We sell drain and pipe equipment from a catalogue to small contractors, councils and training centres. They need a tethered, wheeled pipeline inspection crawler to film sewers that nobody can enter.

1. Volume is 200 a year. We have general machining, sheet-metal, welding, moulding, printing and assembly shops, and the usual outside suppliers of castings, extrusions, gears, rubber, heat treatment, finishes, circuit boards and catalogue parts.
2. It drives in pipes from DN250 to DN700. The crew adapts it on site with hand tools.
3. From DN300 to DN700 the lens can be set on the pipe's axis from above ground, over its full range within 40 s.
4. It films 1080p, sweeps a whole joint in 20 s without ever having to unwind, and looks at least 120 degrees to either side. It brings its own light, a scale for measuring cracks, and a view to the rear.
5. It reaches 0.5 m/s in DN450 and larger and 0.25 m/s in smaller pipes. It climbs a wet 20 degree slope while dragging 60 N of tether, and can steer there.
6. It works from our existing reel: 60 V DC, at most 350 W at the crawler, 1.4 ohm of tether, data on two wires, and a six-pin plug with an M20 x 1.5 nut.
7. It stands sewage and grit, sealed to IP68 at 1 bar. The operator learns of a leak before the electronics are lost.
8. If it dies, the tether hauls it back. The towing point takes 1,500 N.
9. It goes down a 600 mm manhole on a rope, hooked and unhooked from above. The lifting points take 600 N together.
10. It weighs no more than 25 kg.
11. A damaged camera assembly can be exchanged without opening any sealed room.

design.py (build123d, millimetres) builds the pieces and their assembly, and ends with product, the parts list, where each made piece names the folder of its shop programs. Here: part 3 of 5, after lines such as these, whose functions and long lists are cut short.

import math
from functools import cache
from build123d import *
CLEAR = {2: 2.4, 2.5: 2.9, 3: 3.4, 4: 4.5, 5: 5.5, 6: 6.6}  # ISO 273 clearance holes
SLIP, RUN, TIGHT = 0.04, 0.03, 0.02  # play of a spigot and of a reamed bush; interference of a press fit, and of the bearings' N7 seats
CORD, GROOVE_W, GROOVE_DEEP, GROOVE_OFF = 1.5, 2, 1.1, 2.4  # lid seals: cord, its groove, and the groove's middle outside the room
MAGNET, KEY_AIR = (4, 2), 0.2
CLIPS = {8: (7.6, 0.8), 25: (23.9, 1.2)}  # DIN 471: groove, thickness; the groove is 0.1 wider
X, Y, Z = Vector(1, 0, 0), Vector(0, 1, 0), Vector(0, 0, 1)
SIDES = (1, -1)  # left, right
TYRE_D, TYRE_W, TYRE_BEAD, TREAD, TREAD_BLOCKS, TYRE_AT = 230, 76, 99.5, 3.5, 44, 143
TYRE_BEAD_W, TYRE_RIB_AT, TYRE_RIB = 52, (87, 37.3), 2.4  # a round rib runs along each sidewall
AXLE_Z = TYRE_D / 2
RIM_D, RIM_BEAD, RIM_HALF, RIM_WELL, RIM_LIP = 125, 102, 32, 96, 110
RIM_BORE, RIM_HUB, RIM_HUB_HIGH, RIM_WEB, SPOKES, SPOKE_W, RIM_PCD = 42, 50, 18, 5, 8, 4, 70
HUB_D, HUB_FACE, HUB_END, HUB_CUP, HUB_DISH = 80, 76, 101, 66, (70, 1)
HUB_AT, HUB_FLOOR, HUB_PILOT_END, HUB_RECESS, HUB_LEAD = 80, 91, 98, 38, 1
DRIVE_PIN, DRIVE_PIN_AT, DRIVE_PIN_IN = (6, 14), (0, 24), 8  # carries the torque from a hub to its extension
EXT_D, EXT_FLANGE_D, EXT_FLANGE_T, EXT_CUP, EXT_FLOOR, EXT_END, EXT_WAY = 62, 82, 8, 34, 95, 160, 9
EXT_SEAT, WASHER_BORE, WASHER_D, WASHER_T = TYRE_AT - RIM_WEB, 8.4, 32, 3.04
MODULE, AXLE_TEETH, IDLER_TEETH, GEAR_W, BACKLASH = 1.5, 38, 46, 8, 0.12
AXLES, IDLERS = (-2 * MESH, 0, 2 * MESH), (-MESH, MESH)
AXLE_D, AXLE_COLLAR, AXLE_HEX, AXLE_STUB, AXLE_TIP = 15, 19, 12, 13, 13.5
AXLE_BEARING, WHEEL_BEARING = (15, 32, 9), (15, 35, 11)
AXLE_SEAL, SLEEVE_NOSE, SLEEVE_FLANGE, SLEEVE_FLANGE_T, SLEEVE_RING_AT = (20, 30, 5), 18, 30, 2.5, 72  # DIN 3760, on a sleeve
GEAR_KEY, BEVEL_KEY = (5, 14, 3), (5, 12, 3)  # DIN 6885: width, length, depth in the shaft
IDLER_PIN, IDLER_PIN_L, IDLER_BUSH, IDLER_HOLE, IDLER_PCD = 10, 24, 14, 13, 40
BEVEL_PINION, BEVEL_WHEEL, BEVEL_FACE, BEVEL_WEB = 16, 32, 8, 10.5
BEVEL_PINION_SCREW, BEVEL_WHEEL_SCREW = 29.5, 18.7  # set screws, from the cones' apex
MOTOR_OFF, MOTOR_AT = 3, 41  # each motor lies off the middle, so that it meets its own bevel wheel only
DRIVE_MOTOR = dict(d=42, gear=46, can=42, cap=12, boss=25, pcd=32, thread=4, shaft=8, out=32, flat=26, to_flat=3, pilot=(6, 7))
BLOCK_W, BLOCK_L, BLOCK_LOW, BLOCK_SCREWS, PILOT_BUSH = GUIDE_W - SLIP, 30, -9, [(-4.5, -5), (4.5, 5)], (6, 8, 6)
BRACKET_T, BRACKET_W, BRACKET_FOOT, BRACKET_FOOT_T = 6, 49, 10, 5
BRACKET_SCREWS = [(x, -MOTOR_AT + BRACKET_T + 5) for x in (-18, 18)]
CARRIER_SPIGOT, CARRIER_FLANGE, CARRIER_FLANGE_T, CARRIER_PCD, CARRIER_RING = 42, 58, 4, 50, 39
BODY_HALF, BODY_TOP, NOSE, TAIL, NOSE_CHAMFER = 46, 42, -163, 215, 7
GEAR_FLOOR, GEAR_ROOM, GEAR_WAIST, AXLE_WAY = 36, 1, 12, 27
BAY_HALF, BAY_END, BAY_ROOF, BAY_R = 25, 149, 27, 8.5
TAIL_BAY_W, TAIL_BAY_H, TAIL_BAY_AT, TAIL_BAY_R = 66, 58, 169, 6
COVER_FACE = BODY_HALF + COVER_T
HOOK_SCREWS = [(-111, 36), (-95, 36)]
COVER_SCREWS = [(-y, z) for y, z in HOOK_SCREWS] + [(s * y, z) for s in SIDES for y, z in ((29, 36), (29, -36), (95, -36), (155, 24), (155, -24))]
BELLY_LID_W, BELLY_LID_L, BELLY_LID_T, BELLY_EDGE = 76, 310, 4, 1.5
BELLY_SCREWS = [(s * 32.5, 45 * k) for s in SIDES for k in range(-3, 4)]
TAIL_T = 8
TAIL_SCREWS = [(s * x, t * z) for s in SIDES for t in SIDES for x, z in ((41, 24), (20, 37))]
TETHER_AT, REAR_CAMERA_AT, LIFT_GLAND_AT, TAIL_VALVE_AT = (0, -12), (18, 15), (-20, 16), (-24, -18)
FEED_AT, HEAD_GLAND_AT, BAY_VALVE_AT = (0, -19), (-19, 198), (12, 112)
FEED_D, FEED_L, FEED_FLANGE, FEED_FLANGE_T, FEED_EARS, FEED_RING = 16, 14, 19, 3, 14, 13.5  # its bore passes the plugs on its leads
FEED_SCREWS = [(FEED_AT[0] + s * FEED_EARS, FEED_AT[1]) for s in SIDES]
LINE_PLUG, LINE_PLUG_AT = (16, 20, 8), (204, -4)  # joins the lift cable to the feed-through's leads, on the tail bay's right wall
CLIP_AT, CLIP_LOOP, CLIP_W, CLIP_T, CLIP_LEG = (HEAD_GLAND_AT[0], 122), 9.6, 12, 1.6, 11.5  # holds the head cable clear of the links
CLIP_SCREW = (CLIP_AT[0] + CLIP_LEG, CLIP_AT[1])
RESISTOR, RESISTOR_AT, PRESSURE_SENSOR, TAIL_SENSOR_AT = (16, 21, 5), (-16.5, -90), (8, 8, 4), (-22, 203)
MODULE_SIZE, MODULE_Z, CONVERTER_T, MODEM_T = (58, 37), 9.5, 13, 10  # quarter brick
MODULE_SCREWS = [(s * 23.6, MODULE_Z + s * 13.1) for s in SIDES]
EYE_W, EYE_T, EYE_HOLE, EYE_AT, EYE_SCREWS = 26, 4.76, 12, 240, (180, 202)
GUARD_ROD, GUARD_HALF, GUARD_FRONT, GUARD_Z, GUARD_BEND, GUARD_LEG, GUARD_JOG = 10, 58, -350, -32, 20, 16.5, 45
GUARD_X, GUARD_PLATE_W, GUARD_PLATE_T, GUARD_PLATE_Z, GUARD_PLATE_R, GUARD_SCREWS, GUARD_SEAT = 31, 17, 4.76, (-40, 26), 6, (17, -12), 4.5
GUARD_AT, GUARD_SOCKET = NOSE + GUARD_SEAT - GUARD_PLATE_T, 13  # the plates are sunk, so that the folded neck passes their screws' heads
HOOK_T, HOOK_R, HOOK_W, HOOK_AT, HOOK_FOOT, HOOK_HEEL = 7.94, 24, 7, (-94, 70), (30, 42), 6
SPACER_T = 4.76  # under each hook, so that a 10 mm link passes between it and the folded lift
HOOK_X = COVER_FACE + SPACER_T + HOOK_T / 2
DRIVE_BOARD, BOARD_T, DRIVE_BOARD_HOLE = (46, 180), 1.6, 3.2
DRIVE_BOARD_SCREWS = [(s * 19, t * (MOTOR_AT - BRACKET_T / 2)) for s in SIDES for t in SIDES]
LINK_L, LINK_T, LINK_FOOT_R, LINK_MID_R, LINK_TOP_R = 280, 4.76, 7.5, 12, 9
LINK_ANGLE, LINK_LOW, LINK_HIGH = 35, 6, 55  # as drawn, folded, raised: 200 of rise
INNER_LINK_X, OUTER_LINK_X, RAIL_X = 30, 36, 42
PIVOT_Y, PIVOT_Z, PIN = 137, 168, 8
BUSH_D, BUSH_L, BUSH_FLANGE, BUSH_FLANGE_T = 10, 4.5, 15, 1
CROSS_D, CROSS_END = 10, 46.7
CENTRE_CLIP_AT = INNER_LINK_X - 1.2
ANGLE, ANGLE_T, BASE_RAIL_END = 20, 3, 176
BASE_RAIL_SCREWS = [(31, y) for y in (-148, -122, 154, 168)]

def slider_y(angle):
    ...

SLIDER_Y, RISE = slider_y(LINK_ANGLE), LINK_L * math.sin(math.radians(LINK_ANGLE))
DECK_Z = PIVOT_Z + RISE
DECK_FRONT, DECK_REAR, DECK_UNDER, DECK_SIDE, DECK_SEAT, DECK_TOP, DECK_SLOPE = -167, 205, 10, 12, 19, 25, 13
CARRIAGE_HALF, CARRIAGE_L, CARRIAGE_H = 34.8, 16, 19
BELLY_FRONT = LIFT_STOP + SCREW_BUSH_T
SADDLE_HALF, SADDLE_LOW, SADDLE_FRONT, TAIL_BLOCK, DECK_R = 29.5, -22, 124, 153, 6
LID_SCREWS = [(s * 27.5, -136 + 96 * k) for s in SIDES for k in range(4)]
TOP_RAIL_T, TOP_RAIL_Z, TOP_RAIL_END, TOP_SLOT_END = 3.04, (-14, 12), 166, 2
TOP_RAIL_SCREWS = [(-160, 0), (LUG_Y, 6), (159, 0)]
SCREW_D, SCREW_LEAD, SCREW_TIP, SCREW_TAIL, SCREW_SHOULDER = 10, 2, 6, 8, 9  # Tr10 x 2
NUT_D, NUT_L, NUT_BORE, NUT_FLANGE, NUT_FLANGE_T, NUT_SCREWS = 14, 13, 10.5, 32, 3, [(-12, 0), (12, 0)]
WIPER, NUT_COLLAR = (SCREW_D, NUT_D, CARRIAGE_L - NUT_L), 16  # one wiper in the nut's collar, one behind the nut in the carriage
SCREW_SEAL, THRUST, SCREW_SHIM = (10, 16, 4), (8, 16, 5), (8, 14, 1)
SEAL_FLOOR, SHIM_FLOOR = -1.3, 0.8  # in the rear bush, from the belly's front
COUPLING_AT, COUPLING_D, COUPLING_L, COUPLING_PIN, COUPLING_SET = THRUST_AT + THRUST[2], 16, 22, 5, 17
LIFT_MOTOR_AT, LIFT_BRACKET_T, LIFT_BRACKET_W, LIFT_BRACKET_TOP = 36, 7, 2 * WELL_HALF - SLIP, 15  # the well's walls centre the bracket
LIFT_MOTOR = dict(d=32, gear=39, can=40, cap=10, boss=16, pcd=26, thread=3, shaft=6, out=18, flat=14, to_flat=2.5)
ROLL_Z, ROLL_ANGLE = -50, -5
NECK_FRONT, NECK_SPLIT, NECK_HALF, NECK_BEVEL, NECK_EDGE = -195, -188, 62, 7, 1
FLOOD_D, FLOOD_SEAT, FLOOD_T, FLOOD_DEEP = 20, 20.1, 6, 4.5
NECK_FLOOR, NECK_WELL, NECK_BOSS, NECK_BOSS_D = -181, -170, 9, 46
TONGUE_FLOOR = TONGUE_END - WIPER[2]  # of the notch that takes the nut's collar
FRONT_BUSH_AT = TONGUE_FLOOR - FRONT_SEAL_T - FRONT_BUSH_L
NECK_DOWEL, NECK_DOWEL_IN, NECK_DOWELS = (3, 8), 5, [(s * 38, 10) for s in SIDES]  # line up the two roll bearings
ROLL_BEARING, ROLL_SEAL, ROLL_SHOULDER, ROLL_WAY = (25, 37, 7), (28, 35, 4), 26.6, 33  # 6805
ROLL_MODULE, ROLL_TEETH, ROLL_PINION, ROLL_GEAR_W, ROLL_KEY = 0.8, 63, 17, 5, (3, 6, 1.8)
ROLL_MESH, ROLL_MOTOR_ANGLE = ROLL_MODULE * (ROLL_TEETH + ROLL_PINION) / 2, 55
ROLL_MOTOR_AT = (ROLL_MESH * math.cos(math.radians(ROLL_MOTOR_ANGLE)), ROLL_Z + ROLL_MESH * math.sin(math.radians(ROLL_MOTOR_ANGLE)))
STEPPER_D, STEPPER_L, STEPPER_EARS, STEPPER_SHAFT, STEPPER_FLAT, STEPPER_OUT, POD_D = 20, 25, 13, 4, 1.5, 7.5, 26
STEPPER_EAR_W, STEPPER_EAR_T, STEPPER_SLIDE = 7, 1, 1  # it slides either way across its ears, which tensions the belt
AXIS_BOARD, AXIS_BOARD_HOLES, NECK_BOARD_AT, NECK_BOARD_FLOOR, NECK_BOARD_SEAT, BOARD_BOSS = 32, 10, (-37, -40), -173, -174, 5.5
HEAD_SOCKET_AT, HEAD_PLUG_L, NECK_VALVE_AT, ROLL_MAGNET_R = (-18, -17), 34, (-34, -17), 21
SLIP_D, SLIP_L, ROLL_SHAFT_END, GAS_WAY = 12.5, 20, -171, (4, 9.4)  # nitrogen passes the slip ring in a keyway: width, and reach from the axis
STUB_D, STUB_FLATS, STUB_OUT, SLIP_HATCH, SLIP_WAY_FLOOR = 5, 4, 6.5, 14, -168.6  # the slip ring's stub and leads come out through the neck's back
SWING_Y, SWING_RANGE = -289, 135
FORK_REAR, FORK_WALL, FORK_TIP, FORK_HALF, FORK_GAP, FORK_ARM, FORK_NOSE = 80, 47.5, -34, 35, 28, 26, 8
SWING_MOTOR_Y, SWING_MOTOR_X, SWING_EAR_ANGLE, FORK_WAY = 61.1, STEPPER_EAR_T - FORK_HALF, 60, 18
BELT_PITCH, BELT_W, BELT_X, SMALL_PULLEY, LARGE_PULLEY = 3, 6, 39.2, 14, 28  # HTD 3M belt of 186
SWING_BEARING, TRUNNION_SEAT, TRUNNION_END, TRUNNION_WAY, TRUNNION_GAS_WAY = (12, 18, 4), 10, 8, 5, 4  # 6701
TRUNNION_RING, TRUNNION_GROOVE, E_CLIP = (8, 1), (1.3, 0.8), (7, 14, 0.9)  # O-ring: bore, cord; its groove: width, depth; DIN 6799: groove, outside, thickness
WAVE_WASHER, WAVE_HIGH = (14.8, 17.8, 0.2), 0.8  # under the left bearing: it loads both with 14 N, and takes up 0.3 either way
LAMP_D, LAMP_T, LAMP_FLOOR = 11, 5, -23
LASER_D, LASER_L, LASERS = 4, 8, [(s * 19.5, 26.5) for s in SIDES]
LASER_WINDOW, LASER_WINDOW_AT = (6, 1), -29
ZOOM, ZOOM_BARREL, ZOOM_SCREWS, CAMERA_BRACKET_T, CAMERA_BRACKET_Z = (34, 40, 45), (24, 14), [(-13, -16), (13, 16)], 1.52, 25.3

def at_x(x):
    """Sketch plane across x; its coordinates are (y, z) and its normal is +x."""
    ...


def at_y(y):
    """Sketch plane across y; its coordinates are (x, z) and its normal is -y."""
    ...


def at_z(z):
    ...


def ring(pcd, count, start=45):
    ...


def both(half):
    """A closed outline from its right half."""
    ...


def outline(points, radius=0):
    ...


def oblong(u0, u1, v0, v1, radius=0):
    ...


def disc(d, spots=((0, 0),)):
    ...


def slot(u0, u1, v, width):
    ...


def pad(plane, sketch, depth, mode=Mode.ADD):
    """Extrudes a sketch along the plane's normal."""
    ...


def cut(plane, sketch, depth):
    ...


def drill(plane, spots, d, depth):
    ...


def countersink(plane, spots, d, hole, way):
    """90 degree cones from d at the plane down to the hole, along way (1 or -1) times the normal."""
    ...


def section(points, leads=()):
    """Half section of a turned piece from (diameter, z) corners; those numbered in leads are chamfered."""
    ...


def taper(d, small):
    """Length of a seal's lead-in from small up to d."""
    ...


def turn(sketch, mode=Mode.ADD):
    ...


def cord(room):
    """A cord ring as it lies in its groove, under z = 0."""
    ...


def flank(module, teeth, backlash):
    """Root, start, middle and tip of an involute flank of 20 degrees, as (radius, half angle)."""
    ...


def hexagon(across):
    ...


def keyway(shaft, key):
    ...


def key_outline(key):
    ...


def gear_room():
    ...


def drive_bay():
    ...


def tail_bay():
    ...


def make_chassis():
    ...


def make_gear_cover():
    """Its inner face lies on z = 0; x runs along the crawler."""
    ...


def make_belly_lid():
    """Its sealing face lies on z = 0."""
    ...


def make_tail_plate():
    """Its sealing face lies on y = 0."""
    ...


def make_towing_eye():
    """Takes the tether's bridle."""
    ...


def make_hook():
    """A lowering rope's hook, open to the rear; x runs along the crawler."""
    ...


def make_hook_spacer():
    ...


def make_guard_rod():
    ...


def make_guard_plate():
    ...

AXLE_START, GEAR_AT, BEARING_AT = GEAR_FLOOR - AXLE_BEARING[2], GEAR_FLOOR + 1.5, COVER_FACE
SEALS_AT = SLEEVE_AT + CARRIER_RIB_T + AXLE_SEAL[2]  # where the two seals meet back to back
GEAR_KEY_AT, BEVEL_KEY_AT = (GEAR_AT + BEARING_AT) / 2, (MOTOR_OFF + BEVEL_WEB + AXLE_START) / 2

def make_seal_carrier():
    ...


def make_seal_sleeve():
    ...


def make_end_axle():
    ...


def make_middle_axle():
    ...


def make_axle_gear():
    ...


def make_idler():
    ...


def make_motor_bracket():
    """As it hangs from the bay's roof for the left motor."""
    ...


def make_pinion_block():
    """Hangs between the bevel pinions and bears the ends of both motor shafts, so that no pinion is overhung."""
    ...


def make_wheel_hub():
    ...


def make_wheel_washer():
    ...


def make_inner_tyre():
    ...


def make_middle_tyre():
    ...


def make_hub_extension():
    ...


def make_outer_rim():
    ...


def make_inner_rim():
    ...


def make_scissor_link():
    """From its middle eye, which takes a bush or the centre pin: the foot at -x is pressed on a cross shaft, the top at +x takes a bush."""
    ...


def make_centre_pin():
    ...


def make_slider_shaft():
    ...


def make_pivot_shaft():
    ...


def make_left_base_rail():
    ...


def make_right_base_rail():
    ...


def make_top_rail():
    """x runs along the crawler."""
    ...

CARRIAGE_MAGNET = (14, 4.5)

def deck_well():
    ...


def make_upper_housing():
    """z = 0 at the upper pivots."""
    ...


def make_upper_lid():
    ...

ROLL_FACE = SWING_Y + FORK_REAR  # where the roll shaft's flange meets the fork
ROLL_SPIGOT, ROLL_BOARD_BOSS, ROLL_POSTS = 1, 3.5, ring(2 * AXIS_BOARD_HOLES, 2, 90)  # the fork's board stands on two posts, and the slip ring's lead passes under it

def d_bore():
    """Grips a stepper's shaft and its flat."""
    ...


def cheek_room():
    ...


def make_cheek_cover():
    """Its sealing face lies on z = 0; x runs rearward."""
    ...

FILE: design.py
# ================================================================ boards
def make_drive_board():
    with BuildPart() as part:
        pad(at_z(0), oblong(-DRIVE_BOARD[0] / 2, DRIVE_BOARD[0] / 2, -DRIVE_BOARD[1] / 2, DRIVE_BOARD[1] / 2), BOARD_T)
        drill(at_z(0), DRIVE_BOARD_SCREWS, DRIVE_BOARD_HOLE, BOARD_T)
    return part.part


AXIS_BOARD_CORNER, AXIS_BOARD_HOLE = 2, 2.7


def axis_board_corners():
    h, c = AXIS_BOARD / 2, AXIS_BOARD / 2 - AXIS_BOARD_CORNER
    return both([(c, -h), (h, -c), (h, c), (c, h)])


def make_axis_board():
    with BuildPart() as part:
        pad(at_z(0), outline(axis_board_corners()), BOARD_T)
        drill(at_z(0), [(0, s * AXIS_BOARD_HOLES) for s in SIDES], AXIS_BOARD_HOLE, BOARD_T)
    return part.part


# ================================================================ bought parts, modelled by their outsides
def turned(points, leads=()):
    with BuildPart() as part:
        turn(section(points, leads))
    return part.part


def make_dowel(d, length):
    """ISO 2338."""
    return turned([(0, 0), (0.8 * d, 0), (d, 0.1 * d), (d, length - 0.1 * d), (0.8 * d, length), (0, length)])


def sleeve(bore, d, length):
    return turned([(bore, 0), (d, 0), (d, length), (bore, length)])


HEADS = {"cap": {2: (3.8, 2, 1.5), 2.5: (4.5, 2.5, 2), 3: (5.5, 3, 2.5), 4: (7, 4, 3), 5: (8.5, 5, 4), 6: (10, 6, 5), 8: (13, 8, 6)},  # ISO 4762: head, height, key
         "button": {2.5: (4.7, 1.5, 1.5), 3: (5.7, 1.65, 2), 4: (7.6, 2.2, 2.5), 5: (9.5, 2.75, 3)},  # ISO 7380
         "flush": {3: (6.72, 1.86, 2), 4: (8.96, 2.48, 2.5), 5: (11.2, 3.1, 3)}}  # ISO 10642


@cache
def make_screw(kind, d, length):
    head, high, key = HEADS[kind][d]
    shank = [(0, -length), (0.78 * d, -length), (d, 0.11 * d - length)]
    top = {"cap": [(d, 0), (head, 0), (head, 0.9 * high), (head - 0.2 * high, high), (0, high)],
           "button": [(d, 0), (head, 0), (head, 0.15 * high), (0.9 * head, 0.42 * high), (0.7 * head, 0.76 * high), (1.25 * key, high), (0, high)],
           "flush": [(d, -high), (head, 0), (0, 0)]}[kind]
    with BuildPart() as part:
        turn(section(shank + top))
        cut(at_z(top[-1][1]), hexagon(key), -0.55 * high)
    return part.part


def make_hex_bolt():
    """ISO 4017 M3 x 10."""
    with BuildPart() as part:
        turn(section([(0, -10), (2.3, -10), (3, -9.64), (3, 0), (0, 0)]))
        pad(at_z(0), hexagon(5.5), 2)
    return part.part


def make_set_screw():
    with BuildPart() as part:
        turn(section([(0, -5), (3.1, -5), (4, -4.5), (4, 0), (0, 0)]))  # ISO 4026 M4 x 5
        cut(at_z(0), hexagon(2), -2)
    return part.part


def make_shoulder_screw(length):
    """ISO 7379; z = 0 at the shoulder."""
    with BuildPart() as part:
        turn(section([(0, -11), (6, -11), (6, 0), (PIN - 0.03, 0), (PIN - 0.03, length), (13, length), (13, length + 5.5), (0, length + 5.5)], (1, 6)))
        cut(at_z(length + 5.5), hexagon(4), -3.3)
    return part.part


def make_bearing(size):
    """Inner and outer ring."""
    bore, d, width = size
    split = bore + 0.3 * (d - bore)
    race, corner = d - split + bore, 0.3
    return (turned([(bore, corner), (bore + 2 * corner, 0), (split, 0), (split, width), (bore + 2 * corner, width), (bore, width - corner)]),
            turned([(split + 0.3, 0.3), (race, 0.3), (race, 0), (d - 2 * corner, 0), (d, corner), (d, width - corner), (d - 2 * corner, width), (race, width), (race, width - 0.3), (split + 0.3, width - 0.3)]))


def make_lip_seal(size):
    """Its closed face lies on z = 0."""
    bore, d, w = size
    h = d - bore
    return turned([(bore + 0.3 * h, 0), (d, 0), (d, w), (d - 0.25 * h, w), (d - 0.25 * h, 0.3 * w), (bore + 0.45 * h, 0.3 * w), (bore + 0.45 * h, 0.9 * w), (bore + 0.25 * h, 0.9 * w), (bore, 0.7 * w), (bore + 0.25 * h, 0.3 * w)])


def make_o_ring(bore, thick=CORD):
    with BuildPart() as part:
        Torus((bore + thick) / 2, thick / 2)
    return part.part


def make_key(key):
    with BuildPart() as part:
        pad(Plane((0, 0, 0), x_dir=Z, z_dir=X), key_outline(key), key[0])
    return part.part


def make_circlip(shaft, outside, lug):
    root, thick = CLIPS[shaft]
    with BuildPart() as part:
        pad(at_z(0), disc(outside, [(-0.15 * lug, 0)]), thick)
        pad(at_z(0), disc(lug, [(root / 2 + 0.4 * lug, s * 0.7 * lug) for s in SIDES]), thick)
        drill(at_z(0), [(0, 0)], root, thick)
        cut(at_z(0), oblong(0, outside, -0.22 * lug, 0.22 * lug), thick)
    return part.part


def make_e_clip():
    """DIN 6799; open toward +x."""
    root, outside, thick = E_CLIP
    with BuildPart() as part:
        pad(at_z(0), disc(outside) - disc(root), thick)
        cut(at_z(0), oblong(0, outside, -3, 3), thick)
    return part.part


def make_wave_washer():
    """Three waves, at their working height."""
    bore, d, thick = WAVE_WASHER
    rise = (WAVE_HIGH - thick) / 2
    edge = lambda across: Edge.make_spline([(x, y, rise + rise * math.cos(3 * math.atan2(y, x))) for x, y in ring(across, 36, 0)], periodic=True)
    with BuildPart() as part:
        extrude(Face.make_surface_from_curves(edge(bore), edge(d)), thick, dir=Z)
    return part.part


def make_tyre():
    """9 inch block-tread tyre, solid microcellular; its bead is drawn before the rim squeezes it."""
    r, half, bead, flange, inside = TYRE_D / 2, TYRE_W / 2, TYRE_BEAD / 2, RIM_D / 2 + 0.5, TYRE_BEAD_W / 2
    crown = [(0, 0), (1.2, 12), (4.8, 24), (10.5, 33.5), (19, half - 0.3)]  # how far the tread falls away across it
    under = [(r - TREAD - fall, z) for fall, z in crown[:3]] + [(r - 12.5, 31), (r - 22, half - 2.2)]
    with BuildSketch(Plane.XZ) as casing:
        with BuildLine():
            for s in SIDES:
                Polyline(*[(u, s * z) for u, z in under])
                ThreePointArc((under[-1][0], s * under[-1][1]), (82, s * half), (flange, s * (RIM_HALF - 1)))
            Polyline(*[(u, s * z) for s in SIDES for u, z in [(flange, RIM_HALF - 1), (flange, inside), (bead, inside)][::s]])
        make_face()
        with Locations(*[(TYRE_RIB_AT[0], s * TYRE_RIB_AT[1]) for s in SIDES]):
            Circle(TYRE_RIB / 2)
    tread = [(r - fall, z) for fall, z in crown] + [(r - 21, half - 4)]
    tread = Solid.revolve((Plane.XZ * outline(tread + [(u, -z) for u, z in tread[:0:-1]])).face().rotate(Axis.Z, -10), 20, Axis.Z)
    long, blocks = math.pi * TYRE_D / TREAD_BLOCKS / 2 - 1.7, []
    for s in SIDES:
        for z0, z1, y0, y1 in ((1, 11, -1.5, 1.5), (13, 23, 1.5, -1), (25, half + 1, 0, 0)):  # the rows zigzag across the tread
            corners = [(y0 - long, s * z0), (y0 + long, s * z0), (y1 + long, s * z1), (y1 - long, s * z1)]
            blocks += (tread & Solid.extrude((at_x(r - 30) * outline(corners)).face(), X * 40)).solids()
    with BuildPart() as part:
        revolve(casing.sketch, Axis.Z)
        with PolarLocations(0, TREAD_BLOCKS, 180 / TREAD_BLOCKS):
            add(blocks, clean=False)
    return part.part


def motor_bolts(m):
    return ring(m["pcd"], 4)


def make_gear_motor(m):
    """Case and output shaft; the flange lies on z = 0, the shaft's flat faces -y."""
    d, gear, back = m["d"], -m["gear"], -m["gear"] - m["can"]
    with BuildPart() as case:
        turn(section([(0, back - m["cap"]), (0.8 * d, back - m["cap"]), (0.8 * d, back), (d - 1, back), (d - 1, gear), (d, gear), (d, 0), (m["boss"], 0), (m["boss"], 2),
                      (m["shaft"] + 0.1, 2), (m["shaft"] + 0.1, -8), (0, -8)], (1, 3, 6)))
        drill(at_z(0), motor_bolts(m), m["thread"], -2 * m["thread"])
    with BuildPart() as shaft:
        pilot, long = m.get("pilot", (0, 0))
        end = [(m["shaft"], m["out"] - long), (pilot - RUN, m["out"] - long), (pilot - RUN, m["out"])] if pilot else [(m["shaft"], m["out"])]
        turn(section([(0, -8), (m["shaft"], -8), *end, (0, m["out"])], (1 + len(end),)))
        cut(at_z(m["out"]), oblong(-d, d, -d, -m["to_flat"]), -m["flat"])
    return case.part, shaft.part


def make_stepper():
    """Case and output shaft; the ears lie on z = 0, along x."""
    with BuildPart() as case:
        turn(section([(0, -STEPPER_L), (STEPPER_D, -STEPPER_L), (STEPPER_D, STEPPER_EAR_T), (STEPPER_SHAFT + 0.1, STEPPER_EAR_T), (STEPPER_SHAFT + 0.1, -5), (0, -5)], (1,)))
        pad(at_z(0), slot(-STEPPER_EARS, STEPPER_EARS, 0, STEPPER_EAR_W) - disc(STEPPER_D - 2), STEPPER_EAR_T)
        for s in SIDES:
            cut(at_z(0), Rot(0, 0, 90) * slot(-STEPPER_SLIDE, STEPPER_SLIDE, s * STEPPER_EARS, 2.2), STEPPER_EAR_T)
    with BuildPart() as shaft:
        turn(section([(0, -5), (STEPPER_SHAFT, -5), (STEPPER_SHAFT, STEPPER_OUT), (0, STEPPER_OUT)], (2,)))
        cut(at_z(1.2), oblong(STEPPER_FLAT, STEPPER_D, -STEPPER_D, STEPPER_D), STEPPER_OUT)
    return case.part, shaft.part


def make_bevel(teeth, mate):
    """Straight bevel gear; the origin is its cone's apex and z runs toward its hub."""
    cone = math.atan2(teeth, mate)
    reach, virtual = MODULE * math.hypot(teeth, mate) / 2, teeth / math.cos(cone)
    small, pitch, up = 1 - BEVEL_FACE / reach, Vector(math.sin(cone), 0, math.cos(cone)) * reach, Vector(math.cos(cone), 0, -math.sin(cone))
    side = [(r * math.cos(a) - MODULE * virtual / 2, r * math.sin(a)) for r, a in flank(MODULE, virtual, 0.25)]
    side.insert(0, (side[0][0] - 0.6, side[0][1]))
    big = [pitch + up * h + Y * w for h, w in side + [(h, -w) for h, w in reversed(side)]]
    tooth = Solid.make_loft([Wire.make_polygon([p * k for p in big]) for k in (small + 0.003, 0.997)], ruled=True)
    root, under = pitch - up * 1.25 * MODULE, pitch - up * (1.25 * MODULE + 1.3)
    wheel = teeth > mate
    bore, hub, end = (AXLE_STUB, 24, AXLE_START - MOTOR_OFF) if wheel else (DRIVE_MOTOR["shaft"], 18, 33)
    back = [(hub, end - 2.5), (20, end - 2.5), (20, end)] if wheel else [(hub, end)]
    with BuildPart() as part:
        turn(section([(bore, max(under.Z * small, BEVEL_WEB)), (2 * under.X * small, max(under.Z * small, BEVEL_WEB)), (2 * root.X * small, root.Z * small), (2 * root.X, root.Z),
                      (2 * under.X, under.Z), (hub, under.Z), *back, (bore, end)]))
        with PolarLocations(0, teeth, 0 if wheel else 180 / teeth):
            add(tooth, clean=False)
        if wheel:
            cut(at_z(0), keyway(AXLE_STUB, BEVEL_KEY), end)
        else:
            pad(at_z(under.Z * small + 1.2), oblong(-3, 3, -4.2, -3), end - under.Z * small - 1.2)  # D bore
        drill(at_y(0), [(0, BEVEL_WHEEL_SCREW if wheel else BEVEL_PINION_SCREW)], 4, hub / 2)
    return part.part

def make_lift_screw():
    """z runs rearward from the crawler's y = 0. The thread is open at the tip, where the nut is run on, and runs out in the 3 before the lift's stop;
    the seals run on the plain bar behind that, and reach it over a taper."""
    tip, start, end = FRONT_BUSH_AT + 1, TONGUE_FLOOR + 0.4, COUPLING_AT + COUPLING_L / 2 - 1
    shoulder = BELLY_FRONT + SHIM_FLOOR - SCREW_SHIM[2] - 0.1
    with BuildPart() as part:
        turn(section([(0, tip), (SCREW_TIP, tip), (SCREW_TIP, start), (SCREW_D, start), (SCREW_D, shoulder - taper(SCREW_D, SCREW_SHOULDER)), (SCREW_SHOULDER, shoulder),
                      (SCREW_TAIL, shoulder), (SCREW_TAIL, end), (0, end)], (1, 3, 7)))
        drill(at_y(SCREW_D), [(0, COUPLING_AT + COUPLING_PIN)], 3, 2 * SCREW_D)
    return part.part


def make_lift_nut():
    """Its flange has two flats, two countersunk holes and a collar for the front wiper."""
    bore, d, end, front = NUT_BORE, NUT_D - SLIP, NUT_L, -NUT_FLANGE_T - WIPER[2]
    with BuildPart() as part:
        turn(section([(bore, -NUT_FLANGE_T), (NUT_FLANGE, -NUT_FLANGE_T), (NUT_FLANGE, 0), (d, 0), (d, end), (bore, end)], (4,)))
        pad(at_z(end), oblong(-NUT_FLANGE, NUT_FLANGE, -CARRIAGE_H / 2, CARRIAGE_H / 2), -end - NUT_FLANGE_T, Mode.INTERSECT)
        pad(at_z(front), disc(NUT_COLLAR) - disc(WIPER[1]), WIPER[2])
        drill(at_z(0), NUT_SCREWS, CLEAR[3], -NUT_FLANGE_T)
        countersink(at_z(-NUT_FLANGE_T), NUT_SCREWS, 6.72, CLEAR[3], 1)
    return part.part


def make_flanged_bush():
    """The flange stands on z = 0, the sleeve points to -z."""
    return turned([(PIN + SLIP, -BUSH_L), (BUSH_D, -BUSH_L), (BUSH_D, 0), (BUSH_FLANGE, 0), (BUSH_FLANGE, BUSH_FLANGE_T), (PIN + SLIP, BUSH_FLANGE_T)])


def pulley_r(teeth):
    return teeth * BELT_PITCH / (2 * math.pi) - 0.38


def make_pulley(teeth):
    """HTD 3M; z = 0 in the belt's middle. Only the small one has flanges: the belt slides off the large one."""
    r, half = pulley_r(teeth), BELT_W / 2 + 0.2
    with BuildPart() as part:
        pad(at_z(-half), disc(2 * r), 2 * half)
        drill(at_z(-half), ring(2 * r - 0.6, teeth, 0), 1.9, 2 * half)
        if teeth == SMALL_PULLEY:
            for s in SIDES:
                pad(at_z(s * half), disc(2 * r + 2.6), s * 0.5)
        cut(at_z(-9), disc(TRUNNION_END) if teeth == LARGE_PULLEY else d_bore(), 18)
    return part.part


def make_belt():
    def loop(more):
        big, small = pulley_r(LARGE_PULLEY) + more, pulley_r(SMALL_PULLEY) + more
        lean = (big - small) / SWING_MOTOR_Y
        p = lambda x, r, s: (x + r * lean, s * r * math.sqrt(1 - lean**2))
        with BuildLine() as line:
            ThreePointArc(p(0, big, 1), (-big, 0), p(0, big, -1))
            Line(p(0, big, -1), p(SWING_MOTOR_Y, small, -1))
            ThreePointArc(p(SWING_MOTOR_Y, small, -1), (SWING_MOTOR_Y + small, 0), p(SWING_MOTOR_Y, small, 1))
            Line(p(SWING_MOTOR_Y, small, 1), p(0, big, 1))
        return line.wire()

    with BuildPart() as part:
        pad(at_z(-BELT_W / 2), Face(loop(1.2), [loop(0)]), BELT_W)
    return part.part


def make_fitting(thread, long, across, high, bore=0, cap=0):
    """A threaded fitting with a hexagon on z = 0 and a round cap or nut above it."""
    with BuildPart() as part:
        pad(at_z(0), hexagon(across), high)
        pad(at_z(0), disc(thread), -long)
        if cap:
            turn(section([(0, high), (across - 1, high), (across - 1, high + cap), (0, high + cap)], (2,)))
        if bore:
            drill(at_z(-long), [(0, 0)], bore, long + high + cap)
    return part.part


def make_feed_through():
    """It is pushed in without turning; its flange stands on z = 0."""
    d, root, bore, a = FEED_D - SLIP, FEED_D - 2 * GROOVE_DEEP, FEED_D - 5, (GROOVE_W - FEED_L) / 2
    with BuildPart() as part:
        turn(section([(bore, -FEED_L), (d, -FEED_L), (d, a - GROOVE_W), (root, a - GROOVE_W), (root, a), (d, a), (d, 0), (bore, 0)], (1,)))
        pad(at_z(0), disc(FEED_FLANGE) + slot(-FEED_EARS, FEED_EARS, 0, 8) - disc(bore), FEED_FLANGE_T)
        drill(at_z(0), [(s * FEED_EARS, 0) for s in SIDES], CLEAR[3], FEED_FLANGE_T)
    return part.part


def make_elbow_gland():
    with BuildPart() as part:
        add(make_fitting(8, 8, 11, 3))
        turn(section([(0, 3), (10, 3), (10, 11), (0, 11)], (2,)))
        pad(at_y(0), disc(6.6, [(0, 7)]), 11)
        drill(at_y(0), [(0, 7)], 5, 11)
        drill(at_z(-8), [(0, 0)], 5.6, 18)
    return part.part


def make_cable_clip():
    """The cable runs along y."""
    with BuildPart() as part:
        pad(at_y(CLIP_W / 2), disc(CLIP_LOOP, [(0, CLIP_LOOP / 2)]), CLIP_W)
        pad(at_z(0), oblong(0, CLIP_LEG, -CLIP_W / 2, CLIP_W / 2) + disc(CLIP_W, [(CLIP_LEG, 0)]), CLIP_T)
        drill(at_y(CLIP_W / 2), [(0, CLIP_LOOP / 2)], 5, CLIP_W)
        drill(at_z(0), [(CLIP_LEG, 0)], 5.3, CLIP_T)
    return part.part


def make_head_socket():
    with BuildPart() as part:
        add(make_fitting(8, 8, 10, 3))
        pad(at_z(3), disc(8), 7)
    return part.part


def make_head_plug():
    return turned([(0, 10), (8, 10), (8, 3.5), (12, 3.5), (12, 14), (10.5, 15), (10.5, 26), (7, HEAD_PLUG_L), (0, HEAD_PLUG_L)], (3,))


def make_tether_socket():
    with BuildPart() as part:
        add(make_fitting(20, 14, 24, 5))
        pad(at_z(5), disc(20), 12)
        drill(at_z(17), [(0, 0)], 14, -10)
    return part.part


def make_tether_plug():
    """With its coupling nut and the spring that guards the cable."""
    coils = [p for k in range(10) for p in ((16, 53 + 4 * k), (19, 54 + 4 * k), (19, 55 + 4 * k), (16, 56 + 4 * k))]
    return turned([(0, 7), (13.9, 7), (13.9, 17), (20, 17), (20, 6), (27, 6), (27, 26), (23, 28), (23, 46), (16, 52), *coils, (16, 94), (0, 94)], (5,))


def make_rear_camera():
    with BuildPart() as part:
        add(make_fitting(16, 22, 20, 4, cap=4))
        drill(at_z(8), [(0, 0)], 13, -1)
    return part.part


PLUG_TILT = 20  # the lift cable's plug points down and outward


def make_lift_socket():
    with BuildPart() as part:
        add(make_fitting(12, 9, 14, 4))
        pad(at_z(4), disc(12), 8)
    return part.part


def make_lift_plug():
    """Angled plug with its locking knob; the origin is the socket's, the axes are the crawler's."""
    barrel = Plane((-15, 27, -6), z_dir=(-math.sin(math.radians(PLUG_TILT)), 0.1, -math.cos(math.radians(PLUG_TILT))))
    with BuildPart() as part:
        pad(at_y(4.5), oblong(-28, 10, -14, 9, 6), -32)
        chamfer(part.edges().group_by(Axis.Y)[-1], 3)
        revolve(barrel.location * Plane.XZ.location * section([(0, 0), (19, 0), (23, 14), (23, 27), (12, 37), (0, 37)]), Axis(barrel.origin, barrel.z_dir))
        pad(at_x(-28), disc(9, [(22, 3)]), -6)
        pad(at_x(-34), disc(24, [(22, 3)]), -13)
        fillet(part.edges().group_by(Axis.X)[0], 4)
        drill(at_y(4.5), [(0, 0)], 12, -7.5)
    return part.part


def make_module(thick):
    with BuildPart() as part:
        pad(at_y(0), oblong(-MODULE_SIZE[0] / 2, MODULE_SIZE[0] / 2, MODULE_Z - MODULE_SIZE[1] / 2, MODULE_Z + MODULE_SIZE[1] / 2, 3), -thick)
        drill(at_y(0), MODULE_SCREWS, 3.3, -thick)
    return part.part


def make_slip_ring():
    """The capsule that turns with the shaft, and the stub that stands still by its two flats; z = 0 at the shaft's end."""
    with BuildPart() as stub:
        pad(at_z(-6), disc(STUB_D), 6 + STUB_OUT / 2)
        pad(at_z(STUB_OUT), disc(STUB_D) & oblong(-STUB_FLATS / 2, STUB_FLATS / 2, -STUB_D, STUB_D), -STUB_OUT / 2)
    return turned([(0, -SLIP_L), (SLIP_D, -SLIP_L), (SLIP_D, 0), (STUB_D + 0.1, 0), (STUB_D + 0.1, -6), (0, -6)]), stub.part


def make_zoom_camera():
    """Its front face lies on z = 0."""
    with BuildPart() as part:
        pad(at_z(0), oblong(-ZOOM[0] / 2, ZOOM[0] / 2, -ZOOM[1] / 2, ZOOM[1] / 2, 3), -ZOOM[2])
        turn(section([(0, 0), (ZOOM_BARREL[0], 0), (ZOOM_BARREL[0], ZOOM_BARREL[1]), (19, ZOOM_BARREL[1]), (14, ZOOM_BARREL[1] - 3), (9, ZOOM_BARREL[1] - 1.9), (4, ZOOM_BARREL[1] - 1.4), (0, ZOOM_BARREL[1] - 1.4)]))
        drill(at_z(0), ZOOM_SCREWS, 2, -5)
    return part.part


def make_lamp(d, thick, tail=0):
    """tail: the length of the moulded lead-out at its back."""
    return turned([*([(0, -tail), (2.9, -tail), (2.9, 0)] if tail else [(0, 0)]), (d, 0), (d, thick), (0.85 * d, thick), (0.8 * d, thick - 0.4), (0.55 * d, thick + 0.1), (0.25 * d, thick + 0.3), (0, thick + 0.3)])


def make_block(w, l, h):
    with BuildPart() as part:
        pad(at_z(0), oblong(-w / 2, w / 2, -l / 2, l / 2), h)
    return part.part


def make_brake_resistor():
    """TO-247; its face lies on z = 0."""
    with BuildPart() as part:
        add(make_block(*RESISTOR))
        drill(at_z(0), [(0, 0)], 3.6, RESISTOR[2])
    return part.part


# ================================================================ places
BODY, DECK = Pos(0, 0, AXLE_Z), Pos(0, 0, DECK_Z)
HEAD = Pos(0, SWING_Y, DECK_Z + ROLL_Z) * Rot(0, ROLL_ANGLE, 0)
ROLL = HEAD * Location(Plane((0, FORK_REAR, 0), x_dir=X, z_dir=Y))
MID_Y, MID_Z = (PIVOT_Y + SLIDER_Y) / 2, PIVOT_Z + RISE / 2
ALL_AXLES = [(s, y) for s in SIDES for y in AXLES]
END_AXLES = [(s, y) for s, y in ALL_AXLES if y]
ALL_IDLERS = [(s, y) for s in SIDES for y in IDLERS]


def put(at, z, x=None):
    """A piece's origin at a point, with its z along a direction."""
    return Location(Plane(at, x_dir=x, z_dir=z) if x is not None else Plane(at, z_dir=z))


def on(plane, spots, way=1):
    return [put(plane.from_local_coords(p), plane.z_dir * way, plane.x_dir) for p in spots]


def out(s, y, x=0, z=AXLE_Z):
    """On an axis across the crawler, x out from its middle plane on side s."""
    return put((s * x, y, z), X * s, Y * s)


def back_to_back(place, inward):
    """Two lip seals with their closed faces on a place: the first opens to the nitrogen (inward is 1 or -1 along z), the second to the water."""
    return [place * Rot(90 - 90 * way, 0, 0) for way in (inward, -inward)]


def half_turn(s):
    """The right drive is the left one, turned about the chassis' middle."""
    return BODY * Rot(0, 0, 90 - 90 * s)


def link_at(s, inner):
    c, h = math.cos(math.radians(LINK_ANGLE)), math.sin(math.radians(LINK_ANGLE))
    return put((s * ((INNER_LINK_X if inner else OUTER_LINK_X) + LINK_T / 2), MID_Y, MID_Z), X, (0, c if inner else -c, h))


def point(place, *at):
    return [round(v, 3) for v in (place * Pos(*at)).position]


def heading(place, *way):
    return [round(b - a, 5) for a, b in zip(place.position, (place * Pos(*way)).position)]


def names(piece, *numbers):
    return [f"{piece}-{n}" for n in numbers]


def run(piece, count, group=0):
    return names(piece, *range(group * count + 1, (group + 1) * count + 1))


if __name__ == "__main__":
    cap, button, flush = (lambda d, length, kind=kind: make_screw(kind, d, length) for kind in HEADS)
    gear_cover, carrier, end_axle, middle_axle, axle_gear, idler = make_gear_cover(), make_seal_carrier(), make_end_axle(), make_middle_axle(), make_axle_gear(), make_idler()
    bracket, hub, inner_tyre, middle_tyre, extension = make_motor_bracket(), make_wheel_hub(), make_inner_tyre(), make_middle_tyre(), make_hub_extension()
    outer_rim, inner_rim, tyre, hook, guard_plate = make_outer_rim(), make_inner_rim(), make_tyre(), make_hook(), make_guard_plate()
    link, top_rail, cheek_cover, axis_board = make_scissor_link(), make_top_rail(), make_cheek_cover(), make_axis_board()
    axle_inner, axle_outer = make_bearing(AXLE_BEARING)
    wheel_inner, wheel_outer = make_bearing(WHEEL_BEARING)
    roll_inner, roll_outer = make_bearing(ROLL_BEARING)
    swing_inner, swing_outer = make_bearing(SWING_BEARING)
    drive_case, drive_shaft = make_gear_motor(DRIVE_MOTOR)
    lift_case, lift_shaft = make_gear_motor(LIFT_MOTOR)
    stepper_case, stepper_shaft = make_stepper()
    slip_capsule, slip_stub = make_slip_ring()
    bevel_wheel, bevel_pinion = make_bevel(BEVEL_WHEEL, BEVEL_PINION), make_bevel(BEVEL_PINION, BEVEL_WHEEL)
    axle_seal, carrier_ring, gear_cord, cheek_cord = make_lip_seal(AXLE_SEAL), make_o_ring(CARRIER_RING), cord(gear_room()), cord(cheek_room())
    gear_key, bevel_key, set_screw, bush = make_key(GEAR_KEY), make_key(BEVEL_KEY), make_set_screw(), make_flanged_bush()
    idler_pin, idler_bush = turned([(0, 0), (IDLER_PIN, 0), (IDLER_PIN, IDLER_PIN_L), (0, IDLER_PIN_L)], (1, 2)), sleeve(IDLER_PIN + SLIP, IDLER_BUSH, 9.8)
    wheel_washer, pilot_bush, centre_pin, centre_clip = make_wheel_washer(), sleeve(*PILOT_BUSH), make_centre_pin(), make_circlip(PIN, 9.8, 2.6)
    carriage_pin, deck_pin, magnet, hall = make_shoulder_screw(12), make_shoulder_screw(16), sleeve(0, *MAGNET), make_block(4, 3, 1.2)
    valve, flood_lamp, head_lamp, laser = make_fitting(8, 6, 10, 3, cap=7), make_lamp(FLOOD_D, FLOOD_T, NECK_SPLIT - NECK_FRONT - FLOOD_DEEP), make_lamp(LAMP_D, LAMP_T), sleeve(0, LASER_D, LASER_L)
    swing_ring, trunnion_ring, hex_bolt = make_o_ring(SWING_BEARING[0] - 0.5), make_o_ring(*TRUNNION_RING), make_hex_bolt()
    wiper, e_clip = sleeve(*WIPER), make_e_clip()
    seal_sleeve, sleeve_ring, drive_pin, hook_spacer, pressure_sensor = make_seal_sleeve(), make_o_ring(AXLE_D), make_dowel(*DRIVE_PIN), make_hook_spacer(), make_block(*PRESSURE_SENSOR)
    screw_seal, roll_seal, neck_dowel, laser_window = make_lip_seal(SCREW_SEAL), make_lip_seal(ROLL_SEAL), make_dowel(*NECK_DOWEL), sleeve(0, *LASER_WINDOW)

    MOTOR = put((MOTOR_OFF, -MOTOR_AT, 0), Y, -X)  # its shaft's flat looks down
    PINION = put((MOTOR_OFF, 0, 0), -Y, X)
    TAIL_FACE, GUARD, FEED = at_y(TAIL + TAIL_T), at_y(GUARD_AT), BODY * on(at_y(TAIL_BAY_AT), [FEED_AT], -1)[0]
    SCREW, LIFT = DECK * put((0, 0, 0), Y, X), DECK * put((0, LIFT_MOTOR_AT, 0), -Y, -X)
    COUPLING = DECK * put((0, COUPLING_AT, 0), Y, Z)
    ROLL_MOTOR = DECK * on(at_y(NECK_FLOOR), [ROLL_MOTOR_AT])[0] * Rot(0, 0, ROLL_MOTOR_ANGLE + 90)
    ROLL_GEAR = ROLL * Pos(0, 0, NECK_SPLIT - ROLL_FACE)
    # the pinion's gap faces the tooth of the roll gear that stands nearest to it
    TOOTH_OFF = (ROLL_MOTOR_ANGLE + ROLL_ANGLE + 180 / ROLL_TEETH) % (360 / ROLL_TEETH) - 180 / ROLL_TEETH
    ROLL_ROTOR = ROLL_MOTOR * Rot(0, 0, 90 + 180 / ROLL_PINION + TOOTH_OFF * ROLL_TEETH / ROLL_PINION)
    SWING_MOTOR = HEAD * put((SWING_MOTOR_X, SWING_MOTOR_Y, 0), -X, (0, math.cos(math.radians(SWING_EAR_ANGLE)), math.sin(math.radians(SWING_EAR_ANGLE))))
    cheek = lambda s, x, y=0: HEAD * put((s * x, y, 0), X * s, Y)
    SWING_BEARINGS = [cheek(1, FORK_HALF - SWING_BEARING[2] + WAVE_HIGH), cheek(-1, FORK_HALF - SWING_BEARING[2])]
    face = lambda y: HEAD * put((0, y, 0), -Y, X)
    NECK_BOARD, HEAD_BOARD = DECK * on(at_y(NECK_BOARD_SEAT), [NECK_BOARD_AT])[0], face(FORK_REAR - ROLL_BOARD_BOSS) * Rot(0, 0, 180)  # their plugs stand clear of roll gear and swing motor
    DRIVE_BOARD_AT = BODY * put((0, 0, -BAY_ROOF), -Z, X)
    LIMITS = [(CARRIAGE_MAGNET[0], slider_y(angle) + CARRIAGE_MAGNET[1]) for angle in (LINK_LOW, LINK_HIGH)]  # over the magnet at each end

    assembly = Compound(children=[
        # ---- chassis
        BODY * make_chassis(),  # Chassis-1
        *[out(s, 0, BODY_HALF) * gear_cover for s in SIDES],  # Gear cover
        *[out(s, 0, BODY_HALF) * gear_cord for s in SIDES],  # Gear cover seal
        *[BODY * p * cap(4, 12) for s in SIDES for p in on(at_x(s * (COVER_FACE - 4)), COVER_SCREWS, s)],  # Cover screw
        *[put((s * (COVER_FACE + SPACER_T / 2) - SPACER_T / 2, 0, AXLE_Z), X, Y) * hook_spacer for s in SIDES],  # Hook spacer
        *[put((s * HOOK_X - HOOK_T / 2, 0, AXLE_Z), X, Y) * hook for s in SIDES],  # Hook
        *[BODY * p * cap(4, 30) for s in SIDES for p in on(at_x(s * (HOOK_X + HOOK_T / 2)), HOOK_SCREWS, s)],  # Hook screw
        BODY * put((0, 0, -BODY_TOP), -Z, X) * make_belly_lid(),  # Belly lid-1
        BODY * put((0, 0, -BODY_TOP), -Z, X) * cord(drive_bay()),  # Belly seal-1
        *[BODY * p * flush(3, 10) for p in on(at_z(-BODY_TOP - BELLY_LID_T), BELLY_SCREWS, -1)],  # Belly screw
        BODY * Pos(0, TAIL, 0) * make_tail_plate(),  # Tail plate-1
        BODY * put((0, TAIL, 0), Y, X) * cord(tail_bay()),  # Tail seal-1
        *[BODY * p * cap(4, 12) for p in on(at_y(TAIL + TAIL_T - 4), TAIL_SCREWS, -1)],  # Tail screw
        BODY * put((0, 0, -BODY_TOP), -Z, Y) * make_towing_eye(),  # Towing eye-1
        *[BODY * p * button(5, 12) for p in on(at_z(-BODY_TOP - EYE_T), [(0, y) for y in EYE_SCREWS], -1)],  # Eye screw
        BODY * Pos(0, 0, GUARD_Z) * make_guard_rod(),  # Guard rod-1
        *[BODY * put((s * GUARD_X, NOSE + GUARD_SEAT, 0), -Y, X) * guard_plate for s in SIDES],  # Guard plate
        *[BODY * p * button(5, 12) for p in on(GUARD, [(s * GUARD_X, z) for s in SIDES for z in GUARD_SCREWS])],  # Guard screw
        # ---- electrics in the chassis
        BODY * on(TAIL_FACE, [TETHER_AT], -1)[0] * make_tether_socket(),  # Tether socket-1
        BODY * on(TAIL_FACE, [TETHER_AT], -1)[0] * make_tether_plug(),  # Tether plug-1
        BODY * on(TAIL_FACE, [REAR_CAMERA_AT], -1)[0] * make_rear_camera(),  # Rear camera-1
        BODY * on(TAIL_FACE, [LIFT_GLAND_AT], -1)[0] * make_fitting(12, 8, 15, 4, 6, 14),  # Lift cable gland-1
        FEED * make_feed_through(),  # Bulkhead feed-through-1
        FEED * Pos(0, 0, -FEED_L / 2) * make_o_ring(FEED_RING),  # Feed-through ring-1
        *[BODY * p * cap(3, 10) for p in on(at_y(TAIL_BAY_AT + FEED_FLANGE_T), FEED_SCREWS, -1)],  # Feed-through screw
        BODY * put((-TAIL_BAY_W / 2, *LINE_PLUG_AT), X, Y) * make_block(*LINE_PLUG),  # Lift line plug-1
        BODY * Pos(*HEAD_GLAND_AT, BODY_TOP) * make_elbow_gland(),  # Head cable elbow-1
        BODY * Pos(*CLIP_AT, BODY_TOP) * make_cable_clip(),  # Cable clip-1
        BODY * Pos(*CLIP_SCREW, BODY_TOP + CLIP_T) * button(5, 8),  # Clip screw-1
        BODY * put((*RESISTOR_AT, BAY_ROOF), -Z, X) * make_brake_resistor(),  # Brake resistor-1
        BODY * put((*RESISTOR_AT, BAY_ROOF - RESISTOR[2]), -Z, X) * cap(3, 10),  # Resistor screw-1
        BODY * Pos(*TAIL_SENSOR_AT, -TAIL_BAY_H / 2) * pressure_sensor,  # Pressure sensor-1
        BODY * Pos(*BAY_VALVE_AT, BODY_TOP) * valve,  # Fill valve-1
        BODY * on(TAIL_FACE, [TAIL_VALVE_AT], -1)[0] * valve,  # Fill valve-2
        BODY * Pos(0, TAIL_BAY_AT, 0) * make_module(CONVERTER_T),  # Power converter-1
        BODY * Pos(0, TAIL_BAY_AT + CONVERTER_T, 0) * make_module(MODEM_T),  # Modem-1
        *[BODY * p * cap(3, 30) for p in on(at_y(TAIL_BAY_AT + CONVERTER_T + MODEM_T), MODULE_SCREWS, -1)],  # Module screw
        DRIVE_BOARD_AT * make_drive_board(),  # Drive board-1
        *[DRIVE_BOARD_AT * Pos(*p, BOARD_T) * cap(3, 8) for p in DRIVE_BOARD_SCREWS],  # Drive board screw
        # ---- wheel drives
        *[half_turn(s) * bracket for s in SIDES],  # Motor bracket
        *[half_turn(s) * p * cap(4, 12) for s in SIDES for p in on(at_z(BAY_ROOF - BRACKET_FOOT_T), BRACKET_SCREWS, -1)],  # Bracket screw
        BODY * make_pinion_block(),  # Pinion block-1
        *[BODY * p * cap(4, 45) for p in on(at_z(BLOCK_LOW), BLOCK_SCREWS, -1)],  # Block screw
        *[half_turn(s) * put((MOTOR_OFF, -BLOCK_L / 2, 0), Y) * pilot_bush for s in SIDES],  # Pilot bush
        *[half_turn(s) * MOTOR * drive_case for s in SIDES],  # Drive motor
        *[half_turn(s) * MOTOR * drive_shaft for s in SIDES],  # Drive motor shaft
        *[half_turn(s) * MOTOR * Pos(*p, BRACKET_T) * button(4, 12) for s in SIDES for p in motor_bolts(DRIVE_MOTOR)],  # Drive motor screw
        *[half_turn(s) * PINION * bevel_pinion for s in SIDES],  # Bevel pinion
        *[out(s, 0, MOTOR_OFF) * bevel_wheel for s in SIDES],  # Bevel wheel
        *[half_turn(s) * PINION * put((0, -8, BEVEL_PINION_SCREW), -Y) * set_screw for s in SIDES],  # Pinion set screw
        *[out(s, 0, MOTOR_OFF) * put((0, -AXLE_STUB / 2 - 5, BEVEL_WHEEL_SCREW), -Y) * set_screw for s in SIDES],  # Wheel set screw
        *[out(s, 0, BEVEL_KEY_AT) * Pos(AXLE_STUB / 2 - BEVEL_KEY[2], 0, 0) * bevel_key for s in SIDES],  # Bevel key
        *[out(s, y) * end_axle for s, y in END_AXLES],  # End axle
        *[out(s, 0) * middle_axle for s in SIDES],  # Middle axle
        *[out(s, y, GEAR_AT) * axle_gear for s, y in ALL_AXLES],  # Axle gear
        *[out(s, y, GEAR_KEY_AT) * Pos(AXLE_D / 2 - GEAR_KEY[2], 0, 0) * gear_key for s, y in ALL_AXLES],  # Gear key
        *[out(s, y, GEAR_AT) * Rot(0, 0, 180 / IDLER_TEETH) * idler for s, y in ALL_IDLERS],  # Idler
        *[out(s, y, GEAR_FLOOR + 0.1) * idler_bush for s, y in ALL_IDLERS],  # Idler bush
        *[out(s, y, BODY_HALF + 3.5 - IDLER_PIN_L) * idler_pin for s, y in ALL_IDLERS],  # Idler pin
        *[out(s, y, AXLE_START) * axle_inner for s, y in ALL_AXLES],  # Axle bearing inner
        *[out(s, y, AXLE_START) * axle_outer for s, y in ALL_AXLES],  # Axle bearing outer
        *[out(s, y, BEARING_AT) * wheel_inner for s, y in ALL_AXLES],  # Wheel bearing inner
        *[out(s, y, BEARING_AT) * wheel_outer for s, y in ALL_AXLES],  # Wheel bearing outer
        *[out(s, y) * carrier for s, y in ALL_AXLES],  # Seal carrier
        *[out(s, y, BODY_HALF + 3 + GROOVE_W / 2) * carrier_ring for s, y in ALL_AXLES],  # Carrier ring
        *[p * axle_seal for s, y in ALL_AXLES for p in back_to_back(out(s, y, SEALS_AT), -1)],  # Axle seal
        *[out(s, y) * seal_sleeve for s, y in ALL_AXLES],  # Seal sleeve
        *[out(s, y, SLEEVE_RING_AT + GROOVE_W / 2) * sleeve_ring for s, y in ALL_AXLES],  # Sleeve ring
        *[out(s, y, COVER_FACE + CARRIER_FLANGE_T) * Pos(*p) * button(3, 8) for s, y in ALL_AXLES for p in ring(CARRIER_PCD, 4)],  # Carrier screw
        # ---- wheels
        *[out(s, y) * hub for s, y in ALL_AXLES],  # Wheel hub
        *[out(s, y, HUB_FACE) * inner_tyre for s, y in END_AXLES],  # Inner tyre
        *[out(s, 0, HUB_FACE) * middle_tyre for s in SIDES],  # Middle tyre
        *[out(s, y) * extension for s, y in END_AXLES],  # Hub extension
        *[out(s, y, HUB_FLOOR + DRIVE_PIN_IN - DRIVE_PIN[1]) * Pos(*DRIVE_PIN_AT) * drive_pin for s, y in END_AXLES],  # Drive pin

        *[out(s, y, TYRE_AT) * Rot(180, 0, 0) * inner_rim for s, y in END_AXLES],  # Inner rim
        *[out(s, y, TYRE_AT) * outer_rim for s, y in END_AXLES],  # Outer rim
        *[out(s, y, TYRE_AT) * tyre for s, y in END_AXLES],  # Tyre
        *[out(s, y, TYRE_AT + RIM_WEB) * Pos(*p) * cap(6, 20) for s, y in END_AXLES for p in ring(RIM_PCD, 4, 22.5)],  # Rim screw
        *[out(s, y, EXT_FLOOR if y else HUB_FLOOR) * wheel_washer for s, y in ALL_AXLES],  # Wheel washer
        *[out(s, y, (EXT_FLOOR if y else HUB_FLOOR) + WASHER_T) * cap(8, 20) for s, y in ALL_AXLES],  # Wheel screw
        # ---- scissor
        BODY * Pos(0, 0, BODY_TOP) * Rot(0, 0, 180) * make_left_base_rail(),  # Left base rail-1
        BODY * Pos(0, 0, BODY_TOP) * make_right_base_rail(),  # Right base rail-1
        *[BODY * Pos(s * x, y, BODY_TOP + ANGLE_T) * flush(4, 10) for s in SIDES for x, y in BASE_RAIL_SCREWS],  # Base rail screw
        *[link_at(s, inner) * link for inner in (True, False) for s in SIDES],  # Scissor link
        out(1, SLIDER_Y, 0, PIVOT_Z) * make_slider_shaft(),  # Slider shaft-1
        out(1, PIVOT_Y, 0, PIVOT_Z) * make_pivot_shaft(),  # Pivot shaft-1
        *[out(s, y, CROSS_END, PIVOT_Z) * button(5, 8) for y in (SLIDER_Y, PIVOT_Y) for s in SIDES],  # Shaft screw
        *[out(s, MID_Y, 0, MID_Z) * centre_pin for s in SIDES],  # Centre pin
        *[out(s, MID_Y, CENTRE_CLIP_AT, MID_Z) * centre_clip for s in SIDES],  # Centre circlip
        *[out(s, y, INNER_LINK_X + LINK_T, z) * bush for s in SIDES for y, z in ((MID_Y, MID_Z), (PIVOT_Y, DECK_Z))],  # Inner link bush
        *[out(s, SLIDER_Y, OUTER_LINK_X, DECK_Z) * Rot(180, 0, 0) * bush for s in SIDES],  # Outer link bush
        *[out(s, PIVOT_Y, RAIL_X, PIVOT_Z) * Rot(180, 0, 0) * bush for s in SIDES],  # Rail bush
        *[out(s, SLIDER_Y, CROSS_END - BUSH_FLANGE_T, PIVOT_Z) * bush for s in SIDES],  # Lower slider
        *[out(s, SLIDER_Y, CARRIAGE_HALF + 12 - BUSH_FLANGE_T, DECK_Z) * bush for s in SIDES],  # Upper slider
        *[out(s, SLIDER_Y, CARRIAGE_HALF, DECK_Z) * carriage_pin for s in SIDES],  # Carriage pin
        *[out(s, PIVOT_Y, SADDLE_HALF, DECK_Z) * deck_pin for s in SIDES],  # Deck pin
        # ---- upper housing and lift drive
        DECK * make_upper_housing(),  # Upper housing-1
        DECK * make_upper_lid(),  # Upper lid-1
        DECK * Pos(0, 0, DECK_SEAT) * cord(deck_well()),  # Upper lid seal-1
        *[DECK * Pos(*p, DECK_TOP - 3) * button(3, 8) for p in LID_SCREWS],  # Lid screw
        *[DECK * put((s * (RAIL_X + TOP_RAIL_T / 2) - TOP_RAIL_T / 2, 0, 0), X, Y) * top_rail for s in SIDES],  # Top rail
        *[DECK * p * button(4, 8) for s in SIDES for p in on(at_x(s * (RAIL_X + TOP_RAIL_T)), TOP_RAIL_SCREWS, s)],  # Top rail screw
